Hi, we want our own floor-standing six-axis robot arm, sold with a two-jaw air gripper on it. The buyers are integrators who build loading cells for foundries and machine shops. They compare ratings and price, and their own fitters do the service. It has to carry 50 kg on the tool flange, tool and part together, with the centre of that load up to 200 mm in front of the flange and 100 mm off its axis. Reach is 2,050 mm from the base axis to the wrist centre. Machines stand all round it, so there can be no dead sector. The three big axes need 150 degrees a second and the wrist axes 220. It should come back to a point within 0.1 mm, and hold its pose when the power goes.

The gripper is for slightly oily castings of up to 10 kg, held by friction while the arm adds one g. The jaws should open by at least 25 mm in all, and the part mustn't drop if the air supply fails. For heavier parts the integrators fit their own tools, so the flange is ISO 9409-1-100-6-M8. Their floor plates have four M20 anchors at 440 by 460 mm. Air is 6 bar. The control cabinet is a separate project and drives 400 V three-phase motors. Expect dust and coolant splash, so IP54. Motor cables get torn off in these cells, so none may hang outside. Keep the robot under 650 kg, so that a small shop's truck can set it down.

We plan 1,500 a year, and it must cost us less than 17,000 euros to build, without the cabinet. We're a machine shop with a foundry nearby. We have no gear grinder, and anything longer than a metre has to go on the router's long table, in light cuts.

---

**What 50 kg asks of each axis**

The wrist centre must lie 2,050 mm from the base axis. I split that into 150 mm from J1 to J2, an 870 mm lower arm, and a forearm of 1,016 mm set 170 mm above J3: 150 + 870 + √(1,016² + 170²) = 2,050. The flange is 175 mm beyond the wrist centre.

With the arm stretched out, I estimate 2,815 N m at J2 and 1,035 N m at J3, for 50 kg at the flange with the gripper counted on top. At its worst place the load's centre is 388 mm from the wrist centre instead of 175, which adds 50 × 9.81 × 0.213 = 104 N m to each. J5 and J4 see 50 × 9.81 × 0.388 = 190 N m from the load, and J6 sees 49 N m.

**One chain, without a balancer**

A spring balancer would let J2 use a 2.5 kW motor. That gives 13 × 141 × 0.85 = 1,558 N m, so the spring would have to carry the other 1,361 N m. A 4.5 kW motor gives 26 × 141 × 0.85 = 3,116 N m alone, and J1 can use the same motor.

A parallel link with the J3 motor on the turret would take 13.5 kg off the elbow, about 100 N m at J2. It would also get in the way of an elbow that turns 285 degrees against the arm. Both lose to a plain chain with a motor and reducer for each joint.

The cost aim settles the motors: three sizes for six axes. J1 and J2 share 4.5 kW, J3 has 2.5 kW, and the wrist axes have 1 kW each. All run on 400 V three-phase and are bought with spring brakes and absolute encoders. The cycloidal reducers are bought with their own main bearings, so only J5 needs a further bearing to carry its link, opposite the reducer.

| Axis | Overall ratio | Rated torque | What limits it |
|---|---|---|---|
| J1 | 138 | 1,960 N m | reducer |
| J2 | 141 | 3,116 N m | motor |
| J3 | 136 | 1,176 N m | reducer |
| J4 | 95 | 316 N m | motor |
| J5 | 97 | 315 N m | motor |
| J6 | 68 | 209 N m | motor |

**Wrist motors above the elbow**

Putting the J5 and J6 motors at the wrist would shorten the drive. But two 5 kg motors moved out by a metre add about 100 N m at J3, which has little to spare, and their cables would have to cross J4. So the three wrist motors sit above the elbow's axis, on the back of a grease-filled gear case.

J4 has a hollow reducer. Through it run a tube for J5, 32 mm across in the forearm, and, inside that, a 14 mm shaft for J6. Mitre gears turn both drives at the wrist, and three spur gears carry J6 past the J5 axis. The price is wind-up in the long shaft, and coupled axes: the J5 motor must also turn when J4 moves, and the J6 motor when J4 or J5 moves.

**Keeping the motor cables inside**

J1 and J3 have hollow reducers with their motors beside the axis. Fixed pipes of 64 and 42 mm bore guard the harness from the turning gears. J2 can then have its motor on the axis, which saves a gear pair. The harness goes round that joint through a cast duct, enters the arm's hub from the far side and climbs inside the arm.

The gripper's hoses and the valve's lead stay outside. They carry no motor power and a fitter can change them in minutes.

**A full turn and still a hard stop**

A fixed peg 19 mm wide and a 26 mm striker at 193 mm radius would lose (9.5 + 13)/193, or 6.7 degrees, at each end. So the J1 stop is a dog on a pin. The striker pushes it over by 33 degrees until it lies on its bracket, 2 degrees past either end of a 360 degree range.

**The gripper**

Ten kilograms at two g, with friction of 0.15 on two faces, needs 10 × 19.62/(2 × 0.15) = 654 N a jaw. One cylinder for each jaw would need a rack to keep the jaws together. I use one 80 mm piston and two bell cranks, which move both jaws equally. Closing on the rod side gives (5,027 − 452) × 0.6 = 2,745 N, and the 24 to 30 mm cranks turn that into 1,098 N a jaw. A 12 mm piston stroke moves each jaw 15 mm.

The valve has two coils, so it stays where it is without power, and a check valve in its inlet traps the air. That doesn't help when a hose bursts at the gripper, so a pilot-operated check valve sits in the closing port itself. A tee in the opening port feeds its pilot, and a hand vent on top lets the fitters empty the cylinder.

**Iron below the elbow, aluminium beyond it**

At 1,500 a year, sand casting on cores gives hollow links with cable ways and bosses in one piece. Welded links would need jigs, stress relief and much of the same machining. The pedestal is cast iron; the turret and lower arm are ductile iron. At the arm's waist even the full J2 peak of 7,790 N m over about 185,000 mm³ gives only 42 MPa.

From the elbow outward the castings are A356, with the loaded ones to be aged to T6, which isn't in the model yet. The forearm's straight tube is 124 mm across with an 8 mm wall. In iron that stretch alone would weigh 5 kg more and ask about another 75 N m of J2. The load bends it with about 520 N m, or 6.5 MPa.

Flat covers are laser-cut from 3 mm sheet, which needs no tooling. The lower arm is over a metre long, so its seats are cut lightly on the router.

**Gears without a grinder**

The spur gears are 16MnCr5, hobbed, then case-hardened and ground only in the bore. The mitre gears are bought ground. Each spur pair comes before its reducer, so its play is divided by the reducer's ratio. At J1, 0.16 mm of play at 115 mm radius, divided by 34.86, is still 0.08 mm at full reach.

**Building and servicing it**

The pedestal gets its pipe, stop and J1 reducer; then come the turret, the J2 reducer, two motors and the lower arm. Elbow and wrist are built on the bench. The forearm slides over the finished shafts, and gear case and motors follow. A dowel and a diamond pin set the gear case on the elbow.

The harness is drawn in before the covers go on, clamped, and plugged in at the motors and at the base panel. Spare cable lets that panel come out far enough to unplug its board. The grease points and the reamed holes for zeroing can be reached from outside, though J6 is zeroed with the tool off.

**Check against the brief**

- **Payload:** not shown yet. J2 needs 2,919 of 3,116 N m and J3 1,139 of 1,176, both with the gripper counted twice. J3 is the tight one, with 3% to spare on estimated link weights. These must be worked out from the model before release and are still to be tested; if they take J3 past 1,176 N m, it needs a larger reducer.
- **Reach:** met, 2,050 mm.
- **No dead sector:** met, 360 degrees.
- **Speed:** met by the drives' ratings, 175 degrees a second on J1 to J3, 250 on J4 and J5, 355 on J6. But lifting the full load at full stretch at 150 degrees a second takes 2,919 × 2.62/0.85 = 9.0 kW at J2 and 1,139 × 2.62/0.83 = 3.6 kW at J3, more than those motors' lasting 4.5 and 2.5 kW, so there it can only hold for short moves and is to be tested, once the motors' heating over a loading cycle has been worked out. With the wrist axes all at full speed, the J6 motor turns at about 4,220 rpm of its 4,500.
- **Return within 0.1 mm:** to be tested. Unground gears are the risk, above all when the load reverses. J1's pair alone can take 0.08 mm; if the test fails, it must be bought ground.
- **Holding without power:** met. The J2 brake holds 43 × 141 = 6,063 N m, the J3 brake 2,712 and the wrist brakes at least 409.
- **Gripper:** opening met, 30 mm. Guide friction of 0.1 under 2 × 1.85 kN leaves about 730 N at the fingertips against 654, too little to call the grip met, and it is still to be tested. That is only 1.1 times the need, where a friction grip is usually given twice. So each finger has a toothed pad of case-hardened steel, which must reach a friction of at least 2 × 196.2/(2 × 730) = 0.27 on oily castings. Its 28 teeth are 0.1 mm square at the crest and press with 730/0.28 = 2,607 N/mm², against a hardness of about 2,000 for grey iron. Whether the teeth bite that well at only 730 N must be tried on raw and machined castings, and they may mark the part. If they don't bite, the gripper needs a larger piston. The check valve in the inlet covers a lost supply but not a burst hose at the gripper; the one in the closing port covers both. It also keeps the jaws under pressure during service, so the fitters must open its hand vent first. How long the air holds is to be tested. Friction won't hold a 50 kg part.
- **Flange and anchors:** met, with six M8 threads on a 100 mm circle and four 24 mm holes at 440 by 460 mm.
- **IP54:** to be tested.
- **Motor cables inside:** met, from the base panel to all six motors.
- **Mass:** met, 569 kg with gripper against 650.
- **Cost:** not costed, so the 17,000 euros is open until reducers, motors, castings and machining are priced. Shared motors, sand castings, flat covers and bought mitre gears serve it.

Two weak spots remain. Near the ends of J4, J5 and J6 the outside hoses bend to about 9 mm radius where 20 is advised, so a cell that works there needs a rotary union. Either the hoses get a wider loop, which isn't drawn, or you must tell us that a union will do. And J1's full peak torque puts 25 kN on the stop dog, which will dent the bracket; it must be replaced after such a crash. The swinging arm's energy comes on top, and dog, pin and bracket have yet to be calculated for it.

design.py (build123d, millimetres) builds the pieces and their assembly, and ends with product, the parts list, where each made piece names the folder of its shop programs. Part 1 of 5:

FILE: design.py
"""Six-axis handling robot, 50 kg payload and 2050 mm reach, with a two-jaw air gripper."""
import math
from collections import defaultdict, namedtuple
from functools import cache

from build123d import *


# Outlines are rows of (u, v, corner radius). Seen along X they are (y, z), along Y (x, z), along Z (x, y).
# Turned shapes are rows of (diameter, from, to).


def polar(r, angle, centre=(0, 0)):
    return centre[0] + r * math.cos(math.radians(angle)), centre[1] + r * math.sin(math.radians(angle))


def ring(r, count, first=0, centre=(0, 0)):
    return [polar(r, first + 360 * k / count, centre) for k in range(count)]


def grid(us, vs):
    return [(u, v) for u in us for v in vs]


def rect(u0, u1, v0, v1, r=0):
    return [(u0, v0, r), (u1, v0, r), (u1, v1, r), (u0, v1, r)]


def square(side, centre=(0, 0), r=0):
    return rect(centre[0] - side / 2, centre[0] + side / 2, centre[1] - side / 2, centre[1] + side / 2, r)


def bow(r, first, last, centre=(0, 0)):
    """The corners whose roundings make one arc."""
    count = math.ceil(abs(last - first) / 125)
    step = (last - first) / count
    return [(*polar(r / math.cos(math.radians(step / 2)), first + step * (k + 0.5), centre), r) for k in range(count)]


def hood(r, centre, before, after):
    """An anticlockwise arc that meets the lines from the corner before and to the corner after it."""
    def touch(p, side):
        du, dv = p[0] - centre[0], p[1] - centre[1]
        return math.degrees(math.atan2(dv, du) + side * math.acos(r / math.hypot(du, dv)))
    first = touch(before, 1)
    return [before, *bow(r, first, first + (touch(after, -1) - first) % 360, centre), after]


def mirrored(half):
    return [*half, *((-u, v, r) for u, v, r in reversed(half))]


def quartered(quarter):
    return mirrored([*((u, -v, r) for u, v, r in reversed(quarter)), *quarter])


# ---------------------------------------------------------------- axes and pose
J2_AT = (-150, 565)
ARM_LENGTH, ELBOW_RISE, FOREARM_LENGTH, HAND_LENGTH = 870, 170, 1016, 175  # reach to the wrist: 150 + 870 + 1030
LEAN, PITCH, ROLL, BEND, TWIST = 40.5, 1.5, 78, 21.5, 14
J3_AT, J4_AT = (0, ARM_LENGTH), (0, ELBOW_RISE)

# ---------------------------------------------------------------- shop standards
DRAFT, STOCK, LEAD, SMALL_LEAD = 1, 3, 0.5, 0.3
PRESS, KEYED, DRIVEN = 0.01, 0.02, 0.04  # interference: bearing seats and pinions k5, reducer inputs and crank pins m6, pipes p6
SLIP = 0.02  # play of an outer ring that floats (G6), and of the J2 input on its motor's shaft
CUP_IN_STEEL, CUP_IN_ALLOY = 0.02, 0.04  # interference: a drawn cup takes its size and its hold from its bore, N6 in steel and R7 in light alloy
SQUEEZE = 0.2  # of an O-ring's cord
SUNK = 0.12  # how far a countersunk head lies under the face
FOAM, GASKET = 3, 2  # closed-cell gaskets on unmachined faces: free, squeezed
# Mastering: at each axis's zero a gauge with two pins enters a reamed hole on each of its links; on J6 the second is the flange's dowel hole
MASTER, MASTER_DEPTH = 5, 8
G18 = 9.73  # G1/8 pipe thread, ISO 228
PITCHES = {3: 0.5, 4: 0.7, 5: 0.8, 6: 1, 8: 1.25, G18: 0.907, 10: 1.5, 12: 1.75, 14: 2, 16: 2}
CLEAR = {3: 3.4, 4: 4.5, 5: 5.5, 6: 6.6, 8: 9, 10: 11, 12: 13.5, 14: 15.5, 16: 17.5, 20: 24}
KEYS = {12: (4, 1.8), 14: (5, 2.3), 24: (8, 3.3), 32: (10, 3.3),  # DIN 6885-1: width, depth in the hub
        25: (8, 2), 28: (8, 2), 30: (8, 2), 45: (14, 2.1), 65: (18, 2.3), 90: (25, 2.9)}  # DIN 6885-3, the low form for tubes and thin hubs
BEARINGS = {"6001": (12, 28, 8), "6201": (12, 32, 10), "6801": (12, 21, 5), "6906": (30, 47, 9), "6909": (45, 68, 12), "6812": (60, 78, 10), "6818": (90, 115, 13),
            "6906-2RS": (30, 47, 9), "NA4901": (12, 24, 13), "NKIA5901": (12, 24, 16), "HK1412": (14, 20, 12), "HK1416-2RS": (14, 20, 16)}
BEARING_KINDS = {"NA": "needle roller bearing", "NK": "needle roller and angular-contact ball bearing", "HK": "drawn-cup needle roller bearing"}
NEEDLE_TRACK = 16  # of the NA4901's plain inner ring, which slides into its rollers
CIRCLIPS = {12: (11.5, 15, 1), 24: (20.6, 25.2, 1.2), 28: (24.4, 29.4, 1.2), 32: (27.6, 33.7, 1.2)}  # DIN 471, DIN 472: inside, outside, thickness
END_WASHERS = {4: (4.5, 16, 2), 5: (5.5, 18, 2), 8: (9, 28, 3), 12: (13, 37, 4)}  # they bridge the shaft's end, so their screws get a third of the usual torque

# ---------------------------------------------------------------- drives
Motor = namedtuple("Motor", "side flange stator brake encoder pilot pilot_h circle screw shaft shaft_h hub_at cord draw")  # draw: the DIN 332 D thread in the shaft's end
LARGE_MOTOR = Motor(174, 18, 130, 50, 45, 114.3, 5, 200, 12, 32, 50, 7, 2, 12)
MEDIUM_MOTOR = Motor(130, 13, 115, 45, 38, 110, 5, 145, 8, 24, 55, 7, 2, 8)
SMALL_MOTOR = Motor(90, 10, 90, 36, 30, 80, 4, 100, 6, 14, 30, 5, 1.5, 5)
SHOULDER, DRAW_DEPTH = 5, 2.8  # the shaft's step in diameter; the thread's depth in diameters

# Cycloidal reducers: z = 0 is the back of the case's flange, the carrier points to +z.
Reducer = namedtuple("Reducer", "case case_room carrier carrier_room input input_room")
REDUCERS = {
    1: Reducer([(269.9, -6, 0), (334, 0, 106)], [(250.2, -6, 30), (230.2, 30, 76), (250.2, 76, 106)],
               [(250, 0, 29.9), (230, 29.9, 76.1), (250, 76.1, 108), (119.9, 108, 113)], [(90.2, 0, 51), (86, 51, 113)], [(90, -45, -10), (96, -10, -1), (90, -1, 50)], [(73, -45, 50)]),
    2: Reducer([(269.9, -8, 0), (322, 0, 23), (270, 23, 63)], [(240.2, -8, 12), (220.2, 12, 44), (240.2, 44, 63)],
               [(240, -6, 11.9), (220, 11.9, 44.1), (239.9, 44.1, 69)], [(50.2, -6, 48.9), (56.2, 48.9, 55.1)], [(50, -52, 49), (56, 49, 55)], [(32, -52, -3)]),
    3: Reducer([(198.9, -9, 0), (250, 0, 28), (204, 28, 66)], [(170.2, -9, 14), (154.2, 14, 46), (170.2, 46, 66)],
               [(170, -7, 13.9), (154, 13.9, 46.1), (169.9, 46.1, 73)], [(60.2, -7, 41), (58, 41, 73)], [(60, -46, -36), (65, -36, -14), (71, -14, -8), (60, -8, 40)], [(50, -46, 40)]),
    4: Reducer([(149.9, -6, 0), (200, 0, 17), (168, 17, 55)], [(130.2, -6, 10), (118.2, 10, 38), (130.2, 38, 55)],
               [(130, -5, 9.9), (118, 9.9, 38.1), (129.9, 38.1, 60)], [(45.2, -5, 38.9), (51.2, 38.9, 45.1), (33, 45.1, 60)],
               [(45, -35, -14), (51, -14, -6), (45, -6, 39), (51, 39, 45)], [(33, -35, 45)]),
    5: Reducer([(100, -20, -12), (132, -12, 0), (162, 0, 14), (133.9, 14, 47)], [(124.2, -2, 10), (112.2, 10, 32), (124.2, 32, 47)],
               [(124, -1, 9.9), (112, 9.9, 32.1), (123.9, 32.1, 51)], [(25.2, -1, 39), (50, 39, 51)], [(25, -1.9, 39.2), (30, 39.2, 41), (25, 41, 62)], []),
    6: Reducer([(63.95, -3, 0), (120, 0, 52)], [(52, -3, 15), (100.2, 15, 24), (90.2, 24, 42), (100.2, 42, 52)],
               [(100, 16, 23.9), (90, 23.9, 42.1), (100, 42.1, 53), (125, 53, 67)], [(12.2, 16, 46), (63, 61, 67)], [(12, -3.5, 10), (16, 10, 15.8), (12, 15.8, 45)], []),
}
RATIOS = {1: 34.86, 2: 141, 3: 36.75, 4: 25, 5: 34, 6: 31}

# Each gear but the idler is keyed and stops on a shoulder. The pinions are drawn onto their motors by a screw in the shaft's end;
# the others are held by a set screw, or by a bore that is ground tight and shrunk on.
# Such gears have ground flanks; these are hobbed before hardening, for want of a gear grinder
Spur = namedtuple("Spur", "module teeth face bore hub length screw tight", defaults=(0, 0))
SPURS = {
    "J1 pinion": Spur(2, 29, 20, 32, 50, 58, tight=PRESS), "J1 centre gear": Spur(2, 115, 16, 90, 110, 21, tight=0.05),
    "J3 pinion": Spur(1.5, 29, 16, 24, 38, 68, tight=PRESS), "J3 centre gear": Spur(1.5, 107, 14, 65, 84, 17, tight=0.04),
    "J4 pinion": Spur(1.5, 20, 14, 14, 25, 64, tight=PRESS), "J4 gear": Spur(1.5, 76, 12, 45, 62, 20, tight=0.03),
    "J5 pinion": Spur(1.5, 25, 14, 14, 25, 42, tight=PRESS), "J5 gear": Spur(1.5, 71, 12, 28, 42, 20, screw=3),
    "J6 pinion": Spur(1.5, 30, 16, 14, 25, 26, tight=PRESS), "J6 gear": Spur(1.5, 66, 12, 12, 30, 17, screw=3),
    "Wrist gear": Spur(1.5, 30, 10, 12, 22, 16, screw=3), "Idler gear": Spur(1.5, 30, 10, 28, 36, 15, tight=PRESS),
}
BORE_STEPS = {"J1 pinion": (37.5, 0, 14.7), "J3 pinion": (28.5, 0, 11), "Idler gear": (24, 11, 15)}  # recesses for end washers; the lip behind a bearing
DRAW_SCREWS = {1: 25, 3: 30, 4: 50, 5: 30, 6: 16}  # their lengths
BACKLASH = 0.08
Mitre = namedtuple("Mitre", "module teeth face bore hub back")  # back: from the apex to the hub's end
HOLLOW_MITRE, LARGE_MITRE, SMALL_MITRE = Mitre(2, 30, 10, 30, 44, 63), Mitre(2, 30, 10, 25, 40, 49), Mitre(2, 18, 8, 12, 21, 28)
# A mitre gear is locked by a set screw where a key reaches its hub, and else by a washer and a screw in its shaft's end
SetScrew = namedtuple("SetScrew", "size length at")  # at: from the hub's end
EndScrew = namedtuple("EndScrew", "size length depth")  # depth: of the DIN 332 D thread
MITRE_SET_SCREWS = {HOLLOW_MITRE: SetScrew(6, 6, 8), SMALL_MITRE: SetScrew(3, 5, 3.5)}
MITRE_END_SCREWS = {LARGE_MITRE: EndScrew(8, 22, 19), SMALL_MITRE: EndScrew(4, 8, 10)}


def centres(a, b):
    return SPURS[a].module * (SPURS[a].teeth + SPURS[b].teeth) / 2


J1_MOTOR_AT = polar(centres("J1 pinion", "J1 centre gear"), 62)
J3_MOTOR_AT = polar(centres("J3 pinion", "J3 centre gear"), 0)
WRIST_MOTORS_AT = {n: polar(centres(f"J{n} pinion", f"J{n} gear"), angle, J4_AT) for n, angle in ((4, 114), (5, 31), (6, -48.5))}
GEAR_PLANES = {4: -171, 5: -149, 6: -131}
PINION_ROOMS, JOURNAL_FLOOR = {4: (36, -186), 5: (44, -171), 6: (50, -155)}, -198.5  # diameter, floor
IDLER_AT = (-centres("Wrist gear", "Idler gear"), 0)
OUTPUT_AT = (2 * IDLER_AT[0], 0)

# ---------------------------------------------------------------- pedestal
BASE_X, BASE_Y, FOOT_TOP, BASE_ROOF, BASE_TOP, J1_SEAT = 267.5, 275, 28, 152, 178, 182
BASE_FOOT = quartered([(BASE_X, 245, 25), (238, BASE_Y, 25)])
BASE_BOX = quartered([(BASE_X, 180, 16), (212, 180, 30), (176, 216, 30), (176, BASE_Y, 16)])
BASE_ROOM = quartered([(251, 164, 10), (204, 164, 30), (160, 208, 30), (160, 259, 10)])
ANCHORS = grid((-220, 220), (-230, 230))
FIXTURE_THREADS = grid((-130, 130), (-205, 205))  # hold the casting on the mill and are plugged afterwards
J1_CARRIER_SCREWS = ring(88, 9, 20)
BASE_RIBS, RIB_TOP, LIFTING_EYE = rect(-264, 264, -198, 198, 10), 135, (-222, 195)
J1_PORT, J1_INLET, J1_WAY_LEVEL = (0, 108), (0, 225), 165  # grease goes in under the reducer and out above it
J1_MASTER = polar(193, -25)
# J1 stop: the turret's striker pushes the dog over until it lies on the bracket, 2 degrees past each end of the range
BRACKET_SEAT, BRACKET_TOP, CHEEK_TOP = 213, 243, 275
BRACKET_X, EAR_BACK, BRACKET_SCREWS = (-216, -174), -186, grid((-201,), (-44, 44))
BRACKET = mirrored([(58, BRACKET_SEAT, 3), (58, BRACKET_TOP, 3), (22, BRACKET_TOP, 6.5), (22, CHEEK_TOP, 4)])
DOG_X, DOG_AT, DOG_HALF, DOG_REACH, DOG_SWING, PLUNGER_AT = (-208, -184), (0, 223), 9.5, 54, 33, (0, 261)
STRIKER_AT, STRIKER_SHANK = (193, 0), 30
PANEL_HEIGHT, PANEL_THICK, SHEET = 88, 4, 3
PANEL, PANEL_WINDOW = rect(-160, 160, -72, 72, 8), rect(-146, 146, 34, 142, 10)
PANEL_SCREWS = grid((-150, -50, 50, 150), (-63, 63))
HATCH, HATCH_WINDOW = rect(-110, 110, -72, 72, 8), rect(-90, 90, 34, 142, 10)
HATCH_SCREWS = grid((-100, 100), (-63, 63))
Inlet = namedtuple("Inlet", "at length")  # Han B bulkhead housings, by the length of their cut-out; two sizes, so the cables cannot be swapped
BASE_SOCKETS = {"Power socket": Inlet((-76, 34), 112), "Signal socket": Inlet((-95, -31), 65)}
SOCKET_SCREWS = {name: grid((-inlet.length / 2 - 9, inlet.length / 2 + 9), (-16, 16)) for name, inlet in BASE_SOCKETS.items()}
BATTERY_AT, BATTERY_SCREWS = (94, 0), grid((-44, 44), (-36, 36))
BOARD_AT, BOARD, BOARD_SCREWS = (13, -18), rect(-38, 38, -34, 34, 2), grid((-33, 33), (-29, 29))
BASE_AIR_AT, EARTH_AT, FRAME_EARTH_AT, LUG, LOCK_WASHER = (27, 38), (2, 38), (185, -95), 1, 0.6

# ---------------------------------------------------------------- turret
TABLE_UNDER, DRUM_TOP, WALL_FACE, WALL_BACK, J2_MOTOR_SEAT, TOWER_FACE, TOWER_TOP = 290, 355, -15, 15, 45, -48, 604
J1_MOTOR_SEAT = 363
TUNNEL_TOP, TUNNEL_FACE, DUCT_FACE, LID_FACE, LID_CROWN = 425, -222, -249, -254, -276
TABLE = [(0, 280, 0), (205, 280, 0), (205, 302, 5), (172, 307, 8), (168, 360, 0), (0, 360, 0)]
DRUM_PAD = [(0, 0, 0), (-168, -8, 0), (-163, -78, 30), (-146, -104, 20), (-58, -170, 12), (-36, -175, 12), (-20, -160, 0)]
WALL = [*hood(166, J2_AT, (10, 345, 0), (-196, 300, 0)), (-100, 300, 0)]
BUTTRESS = [(-186, 345, 6), (-62, 345, 6), (-62, 440, 6), (-238, 440, 6), (-195, 378, 10)]
BACK_PLATE = [(-40, 345, 0), (160, 345, 0), (196, 372, 10), (208, 420, 10), (208, 568, 10), (140, 598, 20), (0, 668, 10), (-40, 668, 0)]
TOWER = [(-66, 340, 0), (126, 340, 0), (126, TOWER_TOP, 9), (104, TOWER_TOP, 9), (40, 492, 40), (-66, 420, 12)]
LEDGE_FACE, LEDGE_PAD_AT = -44, (56, -42)  # the ledge carries the pad of J2's rear stop
LEDGE = [(76, 540, 4), (114, 590, 4), (114, TOWER_TOP, 4), (52, TOWER_TOP, 4), (52, 586, 9)]
TOWER_ROOM = [(-52, 380, 8), (115, 380, 8), (115, 590, 6), (48, 482, 40), (-52, 416, 10)]
TOWER_PLATE = [(46, 432, 4), (121, 432, 4), (121, 554, 6), (86, 556, 4), (46, 488, 4)]
TOWER_SCREWS, TOWER_WINDOW = [(110, 544), (112, 441), (56, 446)], (86, 486)
TUNNEL_MOUTH = rect(38, 90, 358, 404, 14)
TUNNEL_LID, TUNNEL_SCREWS = rect(26, 112, -220, -92, 5), grid((35, 103), (-210, -101))
DUCT_SCREWS = [(29, 353), (29, 400), (64, 348), (97, 381)]
J1_RING = ring(152, 24)  # the reducer's threads; the turret takes all that its wall, tower and motor leave open
TURRET_SCREWS = [J1_RING[angle // 15] for angle in (120, 135, 150, 210, 255, 330, 345)]
TURRET_SUNK_SCREWS = [J1_RING[angle // 15] for angle in (30, 105, 300)]
RIM_HOLES = [polar(193, a) for a in range(210, 300, 15)]
J1_OUTLET, J2_OUTLET = polar(106, 228), polar(115, 110, J2_AT)  # grease
J1_FLANGE = [J1_MOTOR_AT[0] + side * LARGE_MOTOR.side / 2 for side in (-1, 1)] + [J1_MOTOR_AT[1] + LARGE_MOTOR.side / 2]  # left, right, back
SILL_END, SILL_BACK, SILL_FOOT, SILL_TOP = -162, 36, 342, 378  # closes the shroud's floor between the wall and the J1 motor
# Under the shroud a rib ties the J2 motor's pad to the sill and the drum
WALL_RIB = [(SILL_END, SILL_FOOT, 3), (-78, SILL_FOOT, 3), (-78, 500, 3), (-236, 500, 3), (-236, 478, 10), (SILL_END, 394, 40)]
BUFFER_RECESS = [(-190, 320, 4), (-168, 320, 4), (-170, 352, 5), (-190, 368, 4)]
J2_CASE_SCREWS = ring(148, 16, 11.25)
BUFFER_FACE, BUFFER_AT, EAR_TOP = -198, (-47, 346), 316
DUCT = [*hood(68, J2_AT, (76, 428, 20), (-14, 338, 30)), (33, 324, 40), (72, 326, 40), (117, 345, 10), (117, 412, 10)]
DUCT_ROOM = [*hood(49, J2_AT, (62, 408, 10), (0, 354, 20)), (34, 339, 20), (68, 340, 20), (106, 362, 8), (106, 400, 8)]
LID_RIDGE = [(-214, 556, 14), (-202, 606, 40), (-152, 634, 50), (-104, 610, 40), (-6, 510, 8), (-24, 492, 3), (64, 403, 12), (115, 403, 8), (115, 347, 10), (71, 328, 30), (20, 329, 8)]
LID_ROOM = [(-194, 562, 20), (-150, 606, 20), (58, 396, 10), (100, 394, 10), (100, 362, 10), (24, 340, 14)]
LID_SCREWS = [*(polar(59, a, J2_AT) for a in (44, 136, 228)), (-93, 428), (-23, 361), (93, 344), (75, 415), (-12, 494)]
SHROUD = [(-194, 366, 20), (190, 366, 20), (190, 571, 20), (-2, 664, 40), (-256, 664, 16), (-256, 462, 30)]
SHROUD_ROOM = [(-191, 371, 15), (185, 371, 15), (185, 568, 15), (-3, 659, 35), (-251, 659, 11), (-251, 463.5, 25)]
SHROUD_RIM, SHROUD_BACK, COLLAR_TAPE, COLLAR_GAP = WALL_BACK + GASKET, 288, 5, 3.6
SHROUD_FACET = Plane((-160, SHROUD_BACK, 366), z_dir=(-0.82, 0.57, -0.31))
SHROUD_SCREWS = [(-263, 610), (-263, 520), (-150, 671), (198, 536), (198, 430)]

# ---------------------------------------------------------------- lower arm: z runs from J2 to J3
ARM_PARTING, ARM_FAR, ARM_NEAR, HUB_BACK, HUB_SEAT, HUB_FLOOR = -117, -104, -210, -80, -84, -115
HEAD_BACK, HEAD_SEAT, HEAD_FLOOR, ARM_STEP = -128, -131, -148, 672
BEAM = mirrored([(43, 10, 16), (43, 88, 20), (81, 108, 16), (79, 400, 900), (80, 615, 500), (109, 742, 0), (60, 790, 0)])
WING = [*hood(151, (0, 0), (-100, 198, 400), (100, 198, 400)), (76, 390, 0), (-76, 390, 0)]
HUB_POCKET = hood(136, (0, 0), (-98, 108, 22), (98, 108, 22))
HEAD = [(112, 730, 6), *bow(112, 0, 180, J3_AT), (-112, 730, 6)]
BEAM_ROOM = mirrored([(32, 0, 0), (32, 108, 20), (69, 136, 12), (68, 615, 400), (88, 725, 10), (52, 725, 0), (52, 775, 0)])
HEAD_ROOM = [(85, 757, 15), *bow(85, 0, 180, J3_AT), (-85, 757, 15)]
ARM_LUG, ARM_LUG_TIP = [(-84, 196, 8), (-48, 200, 8), (-50, 262, 8), (-106, 256, 8)], WALL_FACE - STOCK - 4  # its tip passes the turret's wall
HUB_ROOM, ARM_WINDOW = bow(47, 0, 360), rect(-52, 52, 130, 230, 12)
CLUSTERS = (30, 150, 270)
HUB_SMALL_SCREWS = [polar(107, c + a) for c in CLUSTERS for a in (-19.5, -6.5, 6.5, 19.5)] + [polar(107, 182.5), polar(107, -2.5)]
HUB_LARGE_SCREWS = [polar(81, c + a) for c in CLUSTERS for a in (-10.5, 10.5)]
HUB_WAY_ANGLE = 205
HUB_PLUG, HUB_NIPPLE, HUB_DIMPLE = polar(101, 222), polar(131, HUB_WAY_ANGLE), polar(110, HUB_WAY_ANGLE)
LOWER_COVER, LOWER_COVER_SCREWS = rect(-73, 73, 108, 252, 6), grid((-62, 62), (119, 241))
UPPER_COVER = [(80, 734, 4), (108, 788, 6), *bow(108, 0, 180, J3_AT), (-108, 788, 6), (-80, 734, 4)]
UPPER_COVER_SCREWS = [(side * x, z) for side in (-1, 1) for x, z in ((65, 745), (98, 808), (89, 903), (32, 962))]
HEAD_NIPPLES, COVER_PLUG = grid((-99, 99), (748,)), (66, 897)
J3_CARRIER_SCREWS = ring(66, 9, 10)
ARM_FIXTURE_HOLES = grid((-28, 28), (742,))  # hold the head on the mill and are plugged afterwards
ARM_EARTH_AT, ARM_EARTH_SEAT, V_RING_SEAT, V_RING_BORE = (-24, 160), -126, TUNNEL_FACE + 8, 106
J3_RANGE, OVERRUN, BLOCK_TOP = (-80, 205), 2, 755  # the stop block's flanks meet the pads so far past the range
# Grease goes through the arm to two ports in each carrier; the outlet's plug or nipple is taken out while filling
HEAD_WAYS, HEAD_WAY_LEVEL = [math.degrees(math.atan2(z - ARM_LENGTH, x)) for x, z in HEAD_NIPPLES], -139.5
GREASE_PORTS = {1: [(J1_PORT[0], -J1_PORT[1])], 2: [polar(112, HUB_WAY_ANGLE), HUB_PLUG], 3: [polar(72, angle) for angle in HEAD_WAYS]}

# ---------------------------------------------------------------- elbow: origin on J3, the forearm points to -x
J3_SEAT, J3_MOTOR_SEAT, ELBOW_NEAR, ELBOW_FAR, ELBOW_FRONT, USER_FACE, J4_SEAT = -58, 30, -98, 135, -115, -170, -205
SLOPE_AT, SLOPE_ANGLE, REAR_AT, REAR_ANGLE = (-82, 292), 36, (159, 106), 52
ELBOW_SIDE = [(-176, -74, 6), (-20, -96, 200), (191, -94, 20), (*polar(52, -REAR_ANGLE, REAR_AT), 10),
              (*polar(-52, -REAR_ANGLE, REAR_AT), 8), (-91, 306, 6), (-121, 306, 6), (-121, 46, 3), (-176, 46, 6)]
ELBOW_BROW = [(-121, 56, 6), (-60, 100, 0), (110, 119, 6), (130, 140, 6), (-96, 304, 6), (-121, 304, 6)]
ELBOW_ROOM = [(-158, -65, 8), (-20, -84, 190), (174, -82, 12), (174, 68, 8), (120, 131, 8), (-93, 286, 4), (-93, 34, 8), (-158, 34, 8)]
BROW_ROOM = [(-93, 139, 6), (106, 139, 4), (-93, 284, 4)]
FRONT_WINDOW = [(-16, 100, 8), (-2, 69, 8), (98, 69, 8), (111, 158, 8), (111, 256, 8), (22, 284, 8), (-78, 284, 8), (-78, 186, 8), (-16, 168, 8)]
FAR_WINDOW = [(-90, -56, 15), (-20, -70, 30), (171, -70, 10), (171, 68, 10), (30, 70, 15), (-90, 40, 15)]
FAR_COVER = [(-108, -78, 15), (-24, -91, 30), (182, -89, 15), (182, 74, 10), (160, 90, 10), (28, 88, 15), (-108, 54, 15)]
FAR_COVER_SCREWS = [(-99, -60), (-99, 36), (20, -81), (130, -82), (30, 81), (140, 82)]
FAR_COVER_CUP, FAR_COVER_ROOM, FAR_COVER_BACK = [(-84, -66, 20), (179, -77, 16), (179, 76, 16), (30, 75, 20), (-84, 38, 20)], [(-79, -61, 15), (174, -72, 11), (174, 71, 11), (31, 70, 15), (-79, 34, 15)], 240
EQUIPMENT_FACE, EQUIPMENT_THREADS = 186, grid((55, 100), (-35, 10))  # for a user's equipment
J3_CASE_SCREWS = ring(113, 16)[1:]
USER_PANEL, USER_SCREWS = rect(-57, 134, -68, 42, 5), grid((-47, 41, 126), (-57, 32))
TOOL_SOCKET_AT, TOOL_AIR_AT = (10, 2), (-26, -32)
REAR_PLATE, REAR_SCREWS = rect(-34, 34, 6, 170, 5), grid((-22, 22), (14, 162))
REAR_COVER_SCREWS = grid((40, 148, 250), (-90, 126))
COVER_FLANGE, COVER_SPOT, COVER_SPOT_DEPTH = 6.5, 10, 1.5  # the cast covers are spot-faced under their screws
COVER_SEAT = COVER_FLANGE - COVER_SPOT_DEPTH
REAR_COVER_SIDE = [(-4, -3, 0), (259, -3, 0), (259, 9, 0), (212, 105, 8), (143, 104, 8)]
REAR_COVER_ROOM = [(2, -5, 0), (252, -5, 0), (252, 11, 0), (208.5, 100, 4), (144.5, 99, 4)]
CASE_SCREWS = [(-87, 262), (-50, 294), (20, 294), (122, 275), (122, 170), (118, 66), (70, 61), (16, 61)]
CASE_DOWELS = [(-70, 130), (122, 222)]
CASE_INLET, CASE_OUTLET = (-100, [(-160, 208)]), (-102, [(-170, 163)])  # grease: face, place; plugged flush, as the arm sweeps past
CASE_SCREW_SEAT, LUG_ANGLES, LUG_RADII, LUG_NEAR = -127, (141, 161), (152, 204), -125
J4_CASE_SCREWS, J4_CARRIER_SCREWS, ROOT_SCREWS = ring(92, 16, 11.25), ring(53, 8, 22.5), ring(74, 12, 18)
PAD, PAD_PROUD = rect(0, 46, 0, 22, 2), 4  # how far its face stands before the lug's radius
BROW_FACET = Plane((0, ELBOW_NEAR, 264), z_dir=(0, -0.96, 0.28))

# ---------------------------------------------------------------- forearm and wrist: the flat cover lies toward -y
ADAPTER_BACK, ROOT, ROOT_FRONT, NOSE_BACK, NOSE, PAD_TOP = -262, -300, -328, -853, -875, 66
TUBE_RADIUS, STRAP_AT, STRAP_TURN = 62, -746, 22
EYE_BORE, EYE_CORD, EYE_SKEW = 16, 4, 45  # the tie's eye, its sizes
FOREARM = [(0, -295, 0), (84, -295, 0), (84, -330, 0), (TUBE_RADIUS, -333, 3), (TUBE_RADIUS, -754, 24), (43, -804, 40), (43, -847, 3), (61, -851, 2), (61, -880, 0), (0, -880, 0)]
FOREARM_ROOM = [(0, -290, 0), (39, -290, 0), (39, -322, 5), (54, -345, 10), (54, -750, 20), (33, -802, 20), (33, -885, 0), (0, -885, 0)]
NOSE_SCREWS = [polar(52, q + a) for q in (45, 135, 225, 315) for a in (-9, 9)]
FOREARM_PADS, PAD_HOLES = (-441, -715), (-15, 15)
PAD_UNDER, PAD_THREAD = 48, 11  # a boss inside each pad keeps its threads blind
BODY_BACK, BODY_NEAR, BODY_RIM, BODY_SEAT, BODY_SCREW_SEAT = FOREARM_LENGTH + NOSE, -48, 42, 39, 19
J5_CARRIER_SCREWS = [polar(56, q + a) for q in (90, 270) for a in (-25, -12.5, 0, 12.5, 25)]
BODY_SIDE, BODY_PAD, BODY_PAD_TOP = 37.5, rect(68, 112, -28, 26, 10), 39
# Each of the wrist's three grease rooms has an inlet and an outlet: in the body's sides, in the cover's far wall, and in the housing and the J6 reducer's case
WRIST_PORT, COVER_PORTS, J6_INLET, J6_OUTLET = (36, -21), (46, grid((-80, -10), (-86,))), (-100, 0), (-60, [(0, 30)])
J5_DOWEL, J6_DOWEL = polar(54, 45), polar(52, 35)  # beside each reducer's spigot
BODY_FLOOR, LIP_FACE, TRUNNION_SCREWS, SLEEVE_SCREWS = -36, -29, ring(20, 6, 30), ring(38, 4)
SLEEVE_COLLAR = 88
J5_CASE_SCREWS = ring(74.5, 12, 15)
FORK_IN, FORK_OUT, COVER_TOP, J6_SEAT, J6_SQUARE = 52, 76, -98, -108, 126
WRIST_COVER = [(51, -17, 12), (51, 17, 12), (26, 46, 12), (-116, 46, 12), (-141, 17, 12), (-141, -17, 12), (-116, -46, 12), (26, -46, 12)]
WRIST_COVER_SCREWS, WRIST_COVER_SEAT = [*grid((20, -45, -110), (-37, 37)), (42, 0), (-132, 0)], COVER_TOP + COVER_SPOT_DEPTH
J6_CASE_SCREWS = grid((-51, 51), (-51, 51))
FLANGE_SCREWS, FLANGE_DOWEL = ring(50, 6, 30), polar(50, 0)  # ISO 9409-1-100-6-M8
ADAPTER_FLANGE = 14

# Posts that hold the harness: link, way, level, place, length, and the size and turn of the clamp on top; without a clamp it is tied to the post's side
Post = namedtuple("Post", "body way level at length clamp turn", defaults=(0, 0))
POSTS = {
    "near base": Post("pedestal", "-Z", BASE_ROOF + 1, (118, -90), 60, 20, -90), "far base": Post("pedestal", "-Z", BASE_ROOF + 1, (118, 55), 60, 15, -90),
    "shroud": Post("turret", "+Y", WALL_BACK, (-63, 420), 60),
    "tunnel": Post("turret", "+Z", 345, (92, -160), 20, 20, 180), "duct": Post("turret", "-Y", TUNNEL_FACE - 10, (-31, 411), 0, 20, 45),
    "arm": Post("arm", "-Y", -128, (20, 214), 20, 20, 180),
    "elbow": Post("elbow", "+Y", 0, (-48, 0), 60), "motors": Post("elbow", "-Y", ELBOW_FAR - 10, (116, 100), 60),
}

Turned = namedtuple("Turned", "outside inside")
TURNED = {
    "J1 pipe": Turned([(70 + 2 * DRIVEN, 0, 20), (76, 20, 25), (70.2, 25, 172), (70, 172, 198)], [(64, 0, 198)]),
    "J3 pipe": Turned([(48 + DRIVEN, 0, 13), (54, 13, 17), (48.2, 17, 128), (48, 128, 152)], [(42, 0, 152)]),
    "Stop pin": Turned([(9.96, 0, 34), (12.03, 34, 42), (14, 42, 86)], []),
    "Stop striker": Turned([(24 + DRIVEN, 0, STRIKER_SHANK), (26, STRIKER_SHANK, 58)], []),
    "Forearm adapter": Turned([(168, 0, 38), (83.9, 38, 42)], [(130, 0, 3), (42, 3, 10), (38, 10, 27), (47 + SLIP, 27, 42)]),
    "Bearing sleeve": Turned([(63.96, 0, 77), (SLEEVE_COLLAR - 0.1, 77, 81)], [(47, 0, 9), (42, 9, 63), (47, 63, 74), (52, 74, 81)]),
    "Trunnion": Turned([(29.97, 0, 19), (50, 19, 33), (45 + PRESS, 33, 47)], [(21, 0, 3), (24, 3, 20), (26, 20, 33), (32, 33, 47)]),
    "Cross shaft": Turned([(12 + PRESS, 0, 31), (15, 31, 48), (12 + PRESS, 48, 78)], []),
    "Idler pin": Turned([(12.03, 0, 16), (16, 16, 21), (12 + PRESS, 21, 32)], []),
    "J4 journal": Turned([(14, 0, 12), (18, 12, 14), (14 + PRESS, 14, 40)], []),  # carries the far end of the J4 pinion
    # From the elbow: gear seat, seal track, bearing seat, plain tube, seal track, bearing seat, relief, seat of bearing and mitre gear
    "J5 drive tube": Turned([(28 + PRESS, 0, 20), (29.9, 20, 141), (30 + PRESS, 141, 150), (32, 150, 715), (31.9, 715, 731), (30 + PRESS, 731, 740), (29.9, 740, 794), (30 + PRESS, 794, 838)],
                            [(21, 0, 5), (18, 5, 782), (20 - CUP_IN_STEEL, 782, 822), (24, 822, 838)]),
    # Two needle bearings 40 apart carry its mitre gear; the rollers of the second run on the bar itself, 14 h6 at 60 HRC
    "J6 drive shaft": Turned([(12 + PRESS, 0, 35), (14, 35, 852), (12 + PRESS, 852, 882.5)], []),
    "Tool adapter": Turned([(62.97, -5, 0), (126, 0, ADAPTER_FLANGE), (72, ADAPTER_FLANGE, 85), (39.96, 85, 88)], [(30, -5, 88)]),
    "Cylinder cap": Turned([(83.9, 0, 2), (79.94, 2, 7.9)], []),
    # The relieved rims let the air in at each end of the stroke; the shoulder stops on the cylinder's roof
    "Piston": Turned([(77, 0, 1.5), (79.92, 1.5, 8.5), (77, 8.5, 10), (44, 10, 11.9), (23.94, 11.9, 42)], []),
}
GROOVES = {"Cylinder cap": [(76.8, 3.4, 6.2)], "Piston": [(75.2, 3, 7), (8, 29.97, 38.03)],
           "Trunnion": [(CIRCLIPS[24][1], 16, 17.3), (33.7, 43, 44.3)], "Idler pin": [(11.5, 29, 30.1)], "Idler gear": [(29.4, 1.7, 3)]}
CONES = {"J1 pipe": (66, 193, 198), "J3 pipe": (44.5, 147, 152), "Trunnion": (48, 30.5, 33),  # a step's tapered end: lead-ins for DIN 3760 seals
         "Stop pin": (7, 46, 86), "Stop striker": (15.6, 50, 58)}
TUBE_LENGTH, SHAFT_START = TURNED["J5 drive tube"].outside[-1][2], -119
Keys = namedtuple("Keys", "height length seats")  # seats: the shaft's diameter, place
KEY_SEATS = {"J5 drive tube": Keys(5, 14, ((28, 13), (30, 812))), "J6 drive shaft": Keys(4, 12, ((12, 20), (12, 875.5))), "Cross shaft": Keys(4, 12, ((12, 7), (12, 71)))}
SPACER, SHIM, SET_SCREW, CLAMP_TAB = 4, 1, 5, 2

# ---------------------------------------------------------------- gripper: z along the tool, x along the stroke
PLATE_AT, PLATE_THICK, GRIP_STEP, GRIP_TOP, GUIDE_FLOOR, JAW_TOP = 85, 19, 38, 83, 62, 87.5  # the jaws stand proud, so the fingers pass over the keeper
GRIP_BASE, GRIP_GUIDE = rect(-78, 78, -50, 50, 2), quartered([(118, 32, 8), (102, 50, 8)])
PLATE_SCREWS, GRIP_SCREWS, KEEPER_SCREWS = ring(28, 4, 45), grid((-64, 64), (-36, 36)), grid((-66, 66), (-34, 34))
PLATE_DOWEL, GRIP_DOWELS = (28, 0), grid((-64, 64), (0,))
KEEPER_THICK, KEEPER_SUNK_SCREWS = 4, grid((-97, -15, 15, 97), (-30, 30))  # flush, beside the jaws' ends, which a grip at the fingertips lifts
BRIDGE = 18  # half of the cover between the jaws
KEEPER = quartered([(BRIDGE, 17.5, 1), (111, 17.5, 1), (111, 29, 2), (98, 43, 2)])
PORTS, SIDE_PLUGS = [(42, 19), (-42, 19)], grid((-66, 66), (30,))
PORT_FITTINGS, PORT_TURNS, PILOT_LEVEL = ("Tee fitting", "Pilot check valve"), (-72, -35), 28  # opening, closing; the pilot's hose runs straight between them
PIVOT, CRANK_IN, CRANK_OUT, CRANK_THICK, PISTON_AT, PISTON_STROKE = (33.5, 48), 24, 30, 12, 14, 6
JAW_HALF, JAW_SOLE, JAW_LEDGE = 23.93, GUIDE_FLOOR + 0.03, GRIP_TOP - 0.1
JAW_X, FINGER_SCREWS, FINGER_FOOT, FINGER_HALF = (17, 114), grid((56, 95), (0,)), 110, 16
GRIP_PAD, PAD_BACK, PAD_SEAT, PAD_SCREWS = rect(-16, 16, 179, 235, 1), 26, 23, grid((0,), (195, 219))  # the screws' heads lie under the teeth's roots
FINGER = [(17, JAW_TOP, 2), (108, JAW_TOP, 2), (108, FINGER_FOOT, 2), (42, FINGER_FOOT, 4.2), (42, 235, 2), (PAD_BACK, 235, 2), (PAD_BACK, 173, 4.2), (17, 173, 2)]


# ================================================================ features
UNIT = {"X": Vector(1, 0, 0), "Y": Vector(0, 1, 0), "Z": Vector(0, 0, 1)}
ACROSS = {"X": "YZ", "Y": "XZ", "Z": "XY"}
CUT, KEEP, HERE = Mode.SUBTRACT, Mode.INTERSECT, Location()


def sign(way):
    return -1 if way[0] == "-" else 1


def heading(way):
    return UNIT[way[-1]] * sign(way)


def spot(way, level, u=0, v=0):
    first, second = ACROSS[way[-1]]
    return UNIT[way[-1]] * level + UNIT[first] * u + UNIT[second] * v


def stand(way, level, at=(0, 0), turn=0):
    """The place whose z points that way."""
    return Plane(spot(way, level, *at), UNIT[ACROSS[way[-1]][0]], heading(way)).location * Rot(0, 0, turn)


def roundings(corners):
    """Each corner as the points where its rounding starts, is half way and ends."""
    points = [Vector(u, v) for u, v, _ in corners]
    for k, (p, (_, _, r)) in enumerate(zip(points, corners)):
        back, on = (points[k - 1] - p).normalized(), (points[(k + 1) % len(points)] - p).normalized()
        half = math.acos(back.dot(on)) / 2
        yield p + back * (r / math.tan(half)), p + (back + on).normalized() * (r / math.sin(half) - r), p + on * (r / math.tan(half))


def outline(corners):
    area = sum(a[0] * b[1] - a[1] * b[0] for a, b in zip(corners, corners[1:] + corners[:1]))
    arcs = list(roundings(corners if area > 0 else corners[::-1]))
    with BuildSketch() as sketch:
        with BuildLine():
            for (start, middle, end), following in zip(arcs, arcs[1:] + arcs[:1]):
                if start != end:
                    ThreePointArc(start, middle, end)
                if end != following[0]:
                    Line(end, following[0])
        make_face()
    return sketch.sketch


def pad(axis, corners, start, end, draft=0, edge=0, mode=Mode.ADD, frame=HERE):
    """Extrudes an outline from start to end, narrowing by draft, with the far edge rounded."""
    plane = Plane(stand(("+" if end > start else "-") + axis[-1], start))
    flip = round(plane.y_dir.dot(UNIT[ACROSS[axis[-1]][1]]))
    with BuildPart() as feature:
        extrude(outline([(u, v * flip, r) for u, v, r in corners]), abs(end - start), taper=draft)
        if edge:
            fillet(feature.faces().sort_by(Axis.Z)[-1].edges(), edge)
    add(frame * plane.location * feature.part, mode=mode)


def boss(axis, profile, at=(0, 0), mode=Mode.ADD):
    """Revolves rows of (radius, level, corner radius)."""
    with BuildPart() as feature:
        revolve(Plane.XZ * outline(profile), Axis.Z)
    add(stand("+" + axis, 0, at) * feature.part, mode=mode)


def rods(axis, d, start, end, places=((0, 0),), mode=Mode.ADD):
    with Locations(*(stand("+" + axis, (start + end) / 2, at) for at in places)):
        Cylinder(d / 2, abs(end - start), mode=mode)


def drafted(axis, corners, parting, low, high):
    """Trims the faces that stand along the pull to a draft each side of the parting."""
    with BuildPart() as flask:
        pad(axis, corners, parting, low, DRAFT)
        pad(axis, corners, parting, high, DRAFT)
    add(flask.part, mode=KEEP)


def contour(steps, bore=False, lead=LEAD, cone=None):
    """The (radius, z) line of turned steps, with a lead-in on each edge that stands out."""
    line, out = [], -1 if bore else 1
    for k, (d, start, end) in enumerate(steps):
        proud = [not 0 <= n < len(steps) or (d - steps[n][0]) * out > 2.5 * lead for n in (k - 1, k + 1)]
        line += [(d / 2 - out * lead, start), (d / 2, start + lead)] if proud[0] else [(d / 2, start)]
        if cone and end == cone[2]:
            line += [(d / 2, cone[1]), (cone[0] / 2, end)]
        else:
            line += [(d / 2, end - lead), (d / 2 - out * lead, end)] if proud[1] else [(d / 2, end)]
    return line


def turned(outside, inside=(), lead=LEAD, cone=None):
    hollow = contour(inside, bore=True) if inside else [(0, outside[0][1]), (0, outside[-1][2])]
    boss("Z", [(r, z, 0) for r, z in contour(outside, lead=lead, cone=cone) + hollow[::-1]])


def band(inner, outer, start, end, mode=Mode.ADD):
    boss("Z", rect(inner / 2, outer / 2, start, end), mode=mode)


# What is machined. "way" points out of the metal; "over" is the height cleared above "level".
Facing = namedtuple("Facing", "way level corners over frame", defaults=(8, HERE))
Pocket = namedtuple("Pocket", "way level corners over frame", defaults=(8, HERE))
Profile = namedtuple("Profile", "way level corners over frame", defaults=(HERE,))
Bevel = namedtuple("Bevel", "way level corners size frame", defaults=(HERE,))
Bore = namedtuple("Bore", "way level at d floor fit frame", defaults=(True, HERE))
Groove = namedtuple("Groove", "way level at d width bore frame", defaults=(HERE,))
Holes = namedtuple("Holes", "way level places d depth kind seat over frame", defaults=("drill", 0, 0, HERE))
POINT, LONG_POINT = math.tan(math.radians(20)), math.tan(math.radians(31))  # of a carbide drill and a long twist drill, per unit of radius


def tapped(way, level, places, size, depth, **more):
    return Holes(way, level, places, size, depth, "tap", **more)


def passing(way, level, places, size, depth, **more):
    return Holes(way, level, places, CLEAR[size], depth, **more)


def reamed(way, level, places, d, depth, **more):
    return Holes(way, level, places, d, depth, "ream", **more)


def mastering(way, level, at, depth=MASTER_DEPTH):
    return Holes(way, level, [at], MASTER, depth, "gauge")


def sunk(way, level, places, size, depth):
    return Holes(way, level, places, CLEAR[size], depth, "sink", round(2.3 * size, 1))


def spotted(way, level, places, seat, over):
    return Holes(way, level, places, 0, 0, seat=seat, over=over)


def drill_of(holes):
    """Size and depth of the drill that opens these holes."""
    if holes.kind == "tap":
        return round((holes.d - PITCHES[holes.d]) * 10 + 0.01) / 10, holes.depth + 2.5 * PITCHES[holes.d]
    return (holes.d - 0.2, holes.depth + 1.5) if holes.kind == "ream" else (holes.d, holes.depth)


def section_of(cut):
    """The (radius, z) line of a round cut, from its top down."""
    if isinstance(cut, Groove):
        return [(cut.d / 2, cut.width), (cut.d / 2, 0), (0, 0)]
    if isinstance(cut, Bore):
        r, depth = cut.d / 2, abs(cut.level - cut.floor)
        return [*([(r + LEAD, 0), (r, -LEAD)] if cut.fit else [(r, 0)]), (r, -depth), (0, -depth)]
    if cut.kind == "sink":
        return [(cut.seat / 2, 0), (cut.d / 2, (cut.d - cut.seat) / 2), (cut.d / 2, -cut.depth), (0, -cut.depth)]
    line = [(cut.seat / 2, cut.over), (cut.seat / 2, 0)] if cut.seat else []
    if not cut.d:
        return [*line, (0, 0)]
    d, depth = drill_of(cut)
    line += [(cut.d / 2, 0 if cut.seat else cut.over)]
    if cut.kind in ("tap", "ream"):
        line += [(cut.d / 2, -cut.depth), (d / 2, -cut.depth)]
    return [*line, (d / 2, -depth), (0, -depth - (LONG_POINT if cut.kind == "long" else POINT) * d / 2)]


def machine(cuts):
    for cut in cuts:
        if isinstance(cut, (Facing, Pocket)):
            pad(cut.way, cut.corners, cut.level, cut.level + sign(cut.way) * cut.over, mode=CUT, frame=cut.frame)
        elif isinstance(cut, Profile):
            pad(cut.way, cut.corners, cut.level, cut.level + sign(cut.way) * cut.over)
        elif isinstance(cut, Bevel):
            below = cut.level - sign(cut.way) * cut.size
            with BuildPart() as edge:
                pad(cut.way, square(2000), below, cut.level)
                pad(cut.way, cut.corners, below, cut.level, 45, mode=CUT)
            add(edge.part, mode=CUT)
        else:
            line = section_of(cut)
            with BuildPart() as hole:
                boss("Z", [(r, z, 0) for r, z in [(0, line[0][1]), *line]])
            places = cut.places if isinstance(cut, Holes) else [cut.at]
            add([cut.frame * stand(cut.way, cut.level, at) * hole.part for at in places], mode=CUT)


def machined(cuts, skin=None, core=None):
    with BuildPart() as piece:
        if skin:
            add(skin)
        if core:
            add(core, mode=CUT)
        machine(cuts)
    return piece.part


def about(centre, places):
    return [(centre[0] + u, centre[1] + v) for u, v in places]


def grease_way(way, level, places, depth):
    """A drilling with an M6 thread at its mouth, for a nipple or a plug."""
    return [Holes(way, level, places, 5, depth), tapped(way, level, places, 6, 9)]


def post_seat(name):
    post = POSTS[name]
    return spotted(post.way, post.level, [post.at], 15, 4)


def post_thread(name, depth=10):
    post = POSTS[name]
    return tapped(post.way, post.level, [post.at], 6, depth)


def motor_screws(motor, at):
    return ring(motor.circle / 2, 4, 45, at)


def motor_seat(motor, way, level, at, depth):
    """A recess for the O-ring, the pilot's bore and four threads."""
    recess = level - sign(way) * (1 - SQUEEZE) * motor.cord
    return [Bore(way, level, at, round(motor.pilot + 2.8 * motor.cord), recess, False), Bore(way, recess, at, motor.pilot, level - sign(way) * (motor.pilot_h + 0.5)),
            tapped(way, level, motor_screws(motor, at), motor.screw, depth)]


# ================================================================ the links' frames
ARM = Pos(J2_AT[0], 0, J2_AT[1]) * Rot(0, LEAN, 0)
ELBOW = ARM * Pos(0, 0, ARM_LENGTH) * Rot(0, PITCH - LEAN, 0)
FORE = ELBOW * Pos(0, 0, ELBOW_RISE) * Rot(-ROLL, 0, 0)
WRIST = FORE * Pos(-FOREARM_LENGTH, 0, 0)
HAND = WRIST * Rot(0, -BEND, 0)
TOOL = HAND * Rot(-TWIST, 0, 0) * stand("-X", -HAND_LENGTH, turn=180)
GRIP = TOOL * Pos(0, 0, PLATE_AT + PLATE_THICK)

# Faces that lean, by design or by their draft
PANEL_SEAT = Pos(BASE_X, 0, -STOCK) * Rot(0, -DRAFT, 0) * stand("+X", 0, (0, PANEL_HEIGHT + STOCK))
PANEL_FACE, HATCH_FACE = PANEL_SEAT * Pos(0, 0, GASKET), Rot(0, 0, 180) * PANEL_SEAT
BUFFER_SEAT = Pos(BUFFER_FACE, 0, 0) * Rot(0, 0, DRAFT) * stand("-X", 0, BUFFER_AT)
LEDGE_SEAT = Pos(0, 0, TOWER_TOP) * Rot(DRAFT, 0, 0) * Pos(*LEDGE_PAD_AT)
SLOPE = Pos(SLOPE_AT[0], 0, SLOPE_AT[1]) * Rot(0, SLOPE_ANGLE, 0)
REAR_FACE = Pos(REAR_AT[0], J3_SEAT, REAR_AT[1]) * Rot(0, REAR_ANGLE, 0) * Rot(-DRAFT, 0, 0)


# ================================================================ castings: a skin, less a core, then machined
@cache
def pedestal_skin():
    with BuildPart() as skin:
        pad("Z", BASE_BOX, -STOCK, BASE_TOP, DRAFT, 10)
        pad("Z", BASE_FOOT, -STOCK, FOOT_TOP, DRAFT, 4)
        boss("Z", [(0, 170, 0), (180, 170, 0), (171, J1_SEAT + STOCK, 0), (0, J1_SEAT + STOCK, 0)])
        pad("Z", rect(174, 250, -60, 60, 28), 170, BRACKET_SEAT + STOCK, 22, 5)
        pad("Z", rect(-248, BRACKET_X[1], -80, 80, 12), 170, BRACKET_SEAT + STOCK, DRAFT, 3)
        pad("Z", BASE_RIBS, -STOCK, RIB_TOP, DRAFT, 6)
    return skin.part


@cache
def pedestal_core():
    with BuildPart() as core:
        pad("Z", BASE_ROOM, -STOCK, BASE_ROOF, edge=8)
        pad("X", PANEL_WINDOW, 240, BASE_X)
        pad("X", HATCH_WINDOW, -240, -BASE_X)
    return core.part


PEDESTAL_CUTS = [
    Facing("-Z", 0, square(560), STOCK),
    spotted("-Z", BASE_ROOF + 1, J1_CARRIER_SCREWS, 27, 1),
    spotted("-Z", BASE_ROOF + 1, [FRAME_EARTH_AT], 36, 1),
    post_seat("near base"),
    post_seat("far base"),
    Pocket("+Z", J1_SEAT, bow(173, 0, 360), STOCK),
    Bore("+Z", J1_SEAT, (0, 0), 120, J1_SEAT - 5),
    Bore("+Z", J1_SEAT - 5, (0, 0), 77, J1_SEAT - 10, False),
    Bore("+Z", J1_SEAT - 10, (0, 0), 70, BASE_ROOF - 1),
    passing("+Z", J1_SEAT, J1_CARRIER_SCREWS, 16, 32),
    spotted("+Z", FOOT_TOP - 2, ANCHORS, 44, 2),
    tapped("+Z", BRACKET_SEAT, BRACKET_SCREWS, 12, 24),
    Facing("+Z", BRACKET_SEAT, rect(-250, -172, -82, 82), STOCK),
]
PEDESTAL_DATUMS = [tapped("+Z", BASE_TOP, FIXTURE_THREADS, 8, 29)]
J1_WAY_MOUTH = BASE_Y - 2

PEDESTAL_JIG = [
    passing("+Z", FOOT_TOP, ANCHORS, 20, 33),
    post_thread("near base"),
    post_thread("far base"),
    tapped("-Z", BASE_ROOF + 1, [FRAME_EARTH_AT], 4, 9),
    tapped("+Z", 0, PANEL_SCREWS, 6, 14, frame=PANEL_SEAT),
    tapped("+Z", 0, HATCH_SCREWS, 6, 14, frame=HATCH_FACE),
    tapped("-Y", -80, [LIFTING_EYE], 12, 20),
    Holes("+Y", J1_WAY_MOUTH, [(0, J1_WAY_LEVEL)], 14, J1_WAY_MOUTH - J1_PORT[1] + 2, "long"),
    tapped("+Y", J1_WAY_MOUTH, [(0, J1_WAY_LEVEL)], 16, 20),
    Holes("+Z", J1_SEAT, [J1_PORT], 6, J1_SEAT - J1_WAY_LEVEL),
    tapped("+Z", BASE_TOP, [J1_INLET], 6, 9),
    mastering("+Z", BASE_TOP, J1_MASTER),
]


def make_pedestal():
    return machined(PEDESTAL_DATUMS + PEDESTAL_CUTS + PEDESTAL_JIG, pedestal_skin(), pedestal_core())


@cache
def turret_skin():
    with BuildPart() as skin:
        boss("Z", TABLE)
        pad("Z", DRUM_PAD, 300, 360)
        drafted("Y", rect(-300, 300, TABLE_UNDER - 5.4, DRUM_TOP + 2), 0, -250, 250)
        for side in (-84, 30):
            pad("Y", rect(-209, -110, TABLE_UNDER - 5, EAR_TOP, 5), 0, side, DRAFT, 3)
        for side in (-24, 24):
            pad("Y", rect(150, 213, TABLE_UNDER - 5, 328, 6), 0, side, DRAFT, 4)  # the striker's boss
        pad("Y", rect(-28, 163, TABLE_UNDER - 5.7, J1_MOTOR_SEAT - 1, 10), 0, 220, DRAFT, 4)  # J1 motor's seat
        pad("Y", rect(*J1_FLANGE[:2], 340, J1_MOTOR_SEAT + 7, 5), 0, J1_FLANGE[2], DRAFT)
        pad("Y", rect(SILL_END, J1_FLANGE[1] + 0.5, SILL_FOOT, SILL_TOP, 3), 0, SILL_BACK, DRAFT)
        pad("Y", WALL_RIB, 0, SILL_BACK, DRAFT)
        pad("Y", [(*polar(150, 70, J2_AT), 2), (*polar(171, 70, J2_AT), 2), *bow(170, 76, 124, J2_AT), (*polar(171, 130, J2_AT), 2), (*polar(150, 130, J2_AT), 2)], 0, WALL_FACE + 1, DRAFT)
        pad("Y", WALL, 0, WALL_FACE - STOCK, DRAFT)
        pad("Y", WALL, 0, WALL_BACK, DRAFT)
        pad("Y", BACK_PLATE, 0, WALL_BACK, DRAFT)
        pad("Y", square(184, J2_AT, 16), 0, J2_MOTOR_SEAT + STOCK, DRAFT)
        pad("Y", BUTTRESS, 0, -42, DRAFT, 4)
        pad("Y", TOWER, 0, TOWER_FACE, DRAFT, 3)
        pad("Y", LEDGE, 0, LEDGE_FACE, DRAFT, 2)
        pad("Y", rect(-46, 112, 335, TUNNEL_TOP - 2, 20), 0, -90, DRAFT, 12)
        pad("Y", rect(16, 120, 296, TUNNEL_TOP + 6, 10), 0, -160, DRAFT)
        pad("Y", rect(16, 120, 326, TUNNEL_TOP + 6, 10), 0, TUNNEL_FACE - STOCK, DRAFT)
        pad("Y", [(BUFFER_FACE, 305, 5), (-148, 305, 5), (-148, 356, 5), (-182, 378, 5), (BUFFER_FACE, 378, 5)], 0, -80, DRAFT, 3)
        pad("Y", BUFFER_RECESS, -81, -66, 3, 2, CUT)
    return skin.part


@cache
def turret_core():
    with BuildPart() as core:  # the cable's way and the gear room
        pad("Y", TOWER_ROOM, WALL_BACK, TOWER_FACE + 9, edge=4)
        pad("Y", rect(-35, 100, 356, 412, 14), -20, -79, edge=8)
        pad("Y", rect(30, 106, 346, 413, 12), -20, -202, edge=8)
        pad("Y", TUNNEL_MOUTH, -190, TUNNEL_FACE - STOCK)
        pad("Z", rect(38, 101, -198, -110, 10), 400, TUNNEL_TOP + 6)
        rods("Y", 44, -30, TOWER_FACE, [TOWER_WINDOW])
        boss("Z", [(0, 283, 0), (119, 283, 0), (119, 317, 5), (33, 317, 5), (33, 365, 0), (0, 365, 0)])
        pad("Z", bow(33, 0, 360), 356, 400, edge=12)
    return core.part


TURRET_CUTS = [
    Facing("-Z", TABLE_UNDER, rect(-215, 215, -210, 225)),
    Bore("-Z", TABLE_UNDER, (0, 0), 270, 297),
    Bore("-Z", 297, (0, 0), 244, 320, False),
    Bore("-Z", 320, (0, 0), 115 + SLIP, 335),
    Bore("-Z", 335, (0, 0), 104, 336.5, False),
    Bore("-Z", 336.5, (0, 0), 85, 345),
    Bore("-Z", 345, (0, 0), 72, 364, False),
    passing("-Z", TABLE_UNDER, TURRET_SCREWS, 14, 68),
    passing("-Z", TABLE_UNDER, TURRET_SUNK_SCREWS, 14, 44),
    Bore("-Z", TABLE_UNDER, STRIKER_AT, 24, TABLE_UNDER + STRIKER_SHANK + 1),
    mastering("-Z", TABLE_UNDER, J1_MASTER, 18),
    tapped("-Z", TABLE_UNDER, RIM_HOLES, 6, 18),
    Pocket("+Z", J1_MOTOR_SEAT, rect(-32, 170, 38, 226, 11)),
    *motor_seat(LARGE_MOTOR, "+Z", J1_MOTOR_SEAT, J1_MOTOR_AT, 20),
    Bore("+Z", J1_MOTOR_SEAT - 5.5, J1_MOTOR_AT, 68, 295, False),
    spotted("+Z", DRUM_TOP - 3, TURRET_SCREWS, 25, 8),
    spotted("+Z", DRUM_TOP - 3, [J1_OUTLET], 25, 8),
    spotted("+Z", 332, TURRET_SUNK_SCREWS, 23, 38),
    post_seat("tunnel"),
    Pocket("+Z", TUNNEL_TOP, rect(8, 128, -234, -88, 11)),
    tapped("+Z", TUNNEL_TOP, TUNNEL_SCREWS, 6, 11),
    Pocket("-Y", WALL_FACE, bow(167, 0, 360, J2_AT), 34),
    Bore("-Y", WALL_FACE, J2_AT, 270, -6),
    tapped("-Y", WALL_FACE, about(J2_AT, J2_CASE_SCREWS), 12, 20),
    Facing("-Y", TUNNEL_FACE, rect(10, 126, 320, 436), STOCK),
    tapped("-Y", TUNNEL_FACE, DUCT_SCREWS, 6, 13),
    Pocket("+Y", J2_MOTOR_SEAT, square(190, J2_AT, 11), STOCK),
    *motor_seat(LARGE_MOTOR, "+Y", J2_MOTOR_SEAT, J2_AT, 20),
    Bore("+Y", J2_MOTOR_SEAT - 5.5, J2_AT, 60, -7, False),
    tapped("+Y", WALL_BACK, SHROUD_SCREWS, 6, 10),
    *grease_way("+Y", WALL_BACK, [J2_OUTLET], 23),
    post_thread("shroud"),
]
TURRET_JIG = [
    tapped("-Y", TOWER_FACE, TOWER_SCREWS, 6, 13),
    tapped("+Z", 0, [(0, 0)], 10, 18, frame=BUFFER_SEAT),
    post_thread("tunnel"),
    *grease_way("+Z", DRUM_TOP - 3, [J1_OUTLET], 33),
    mastering("-X", J2_AT[0] - 166, (5, J2_AT[1])),
]


def make_turret():
    return machined(TURRET_CUTS + TURRET_JIG, turret_skin(), turret_core())


def motor_notch(gap, front):
    """The line round the sill and the J1 motor's flange."""
    left, right, back = J1_FLANGE
    corner = 0.09 * LARGE_MOTOR.side + gap
    return [(right + gap, front, 0), (right + gap, back + gap, corner), (left - gap, back + gap, corner),
            (left - gap, SILL_BACK + gap, 0), (SILL_END - gap, SILL_BACK + gap, gap), (SILL_END - gap, front, 0)]


@cache
def motor_shroud_skin():
    with BuildPart() as skin:
        pad("Y", SHROUD, SHROUD_RIM - 2, SHROUD_BACK, DRAFT, 8)
        pad("Z", [(-262, 196, 0), (-196, 300, 0), (-270, 300, 0)], 350, 680, mode=CUT)
        pad("X", [(172, 666, 0), (300, 612, 0), (300, 666, 0)], -270, 200, mode=CUT)
        split(bisect_by=SHROUD_FACET, keep=Keep.BOTTOM)
        for at in SHROUD_SCREWS:
            pad("Y", square(20, at, 6), SHROUD_RIM - 2, WALL_BACK + 12, 3)
    return skin.part


@cache
def motor_shroud_core():
    with BuildPart() as core:
        pad("Y", SHROUD_ROOM, SHROUD_RIM - 2, SHROUD_BACK - 6, DRAFT, 4)
        pad("Z", [(-256, 196, 0), (-190, 300, 0), (-270, 300, 0)], 350, 680, mode=CUT)
        pad("X", [(170, 661, 0), (300, 606, 0), (300, 666, 0)], -270, 200, mode=CUT)
        split(bisect_by=SHROUD_FACET.offset(-5), keep=Keep.BOTTOM)
        pad("Z", motor_notch(COLLAR_GAP, 0), 364, 380)  # the J1 motor passes here
    return core.part


MOTOR_SHROUD_CUTS = [Facing("-Y", SHROUD_RIM, rect(-280, 215, 360, 690), 2), passing("-Y", SHROUD_RIM, SHROUD_SCREWS, 6, 10.5)]


def make_motor_shroud():
    return machined(MOTOR_SHROUD_CUTS, motor_shroud_skin(), motor_shroud_core())


@cache
def cable_duct_skin():
    with BuildPart() as skin:
        pad("Y", DUCT, DUCT_FACE - 2, TUNNEL_FACE + 2, DRAFT)
    return skin.part
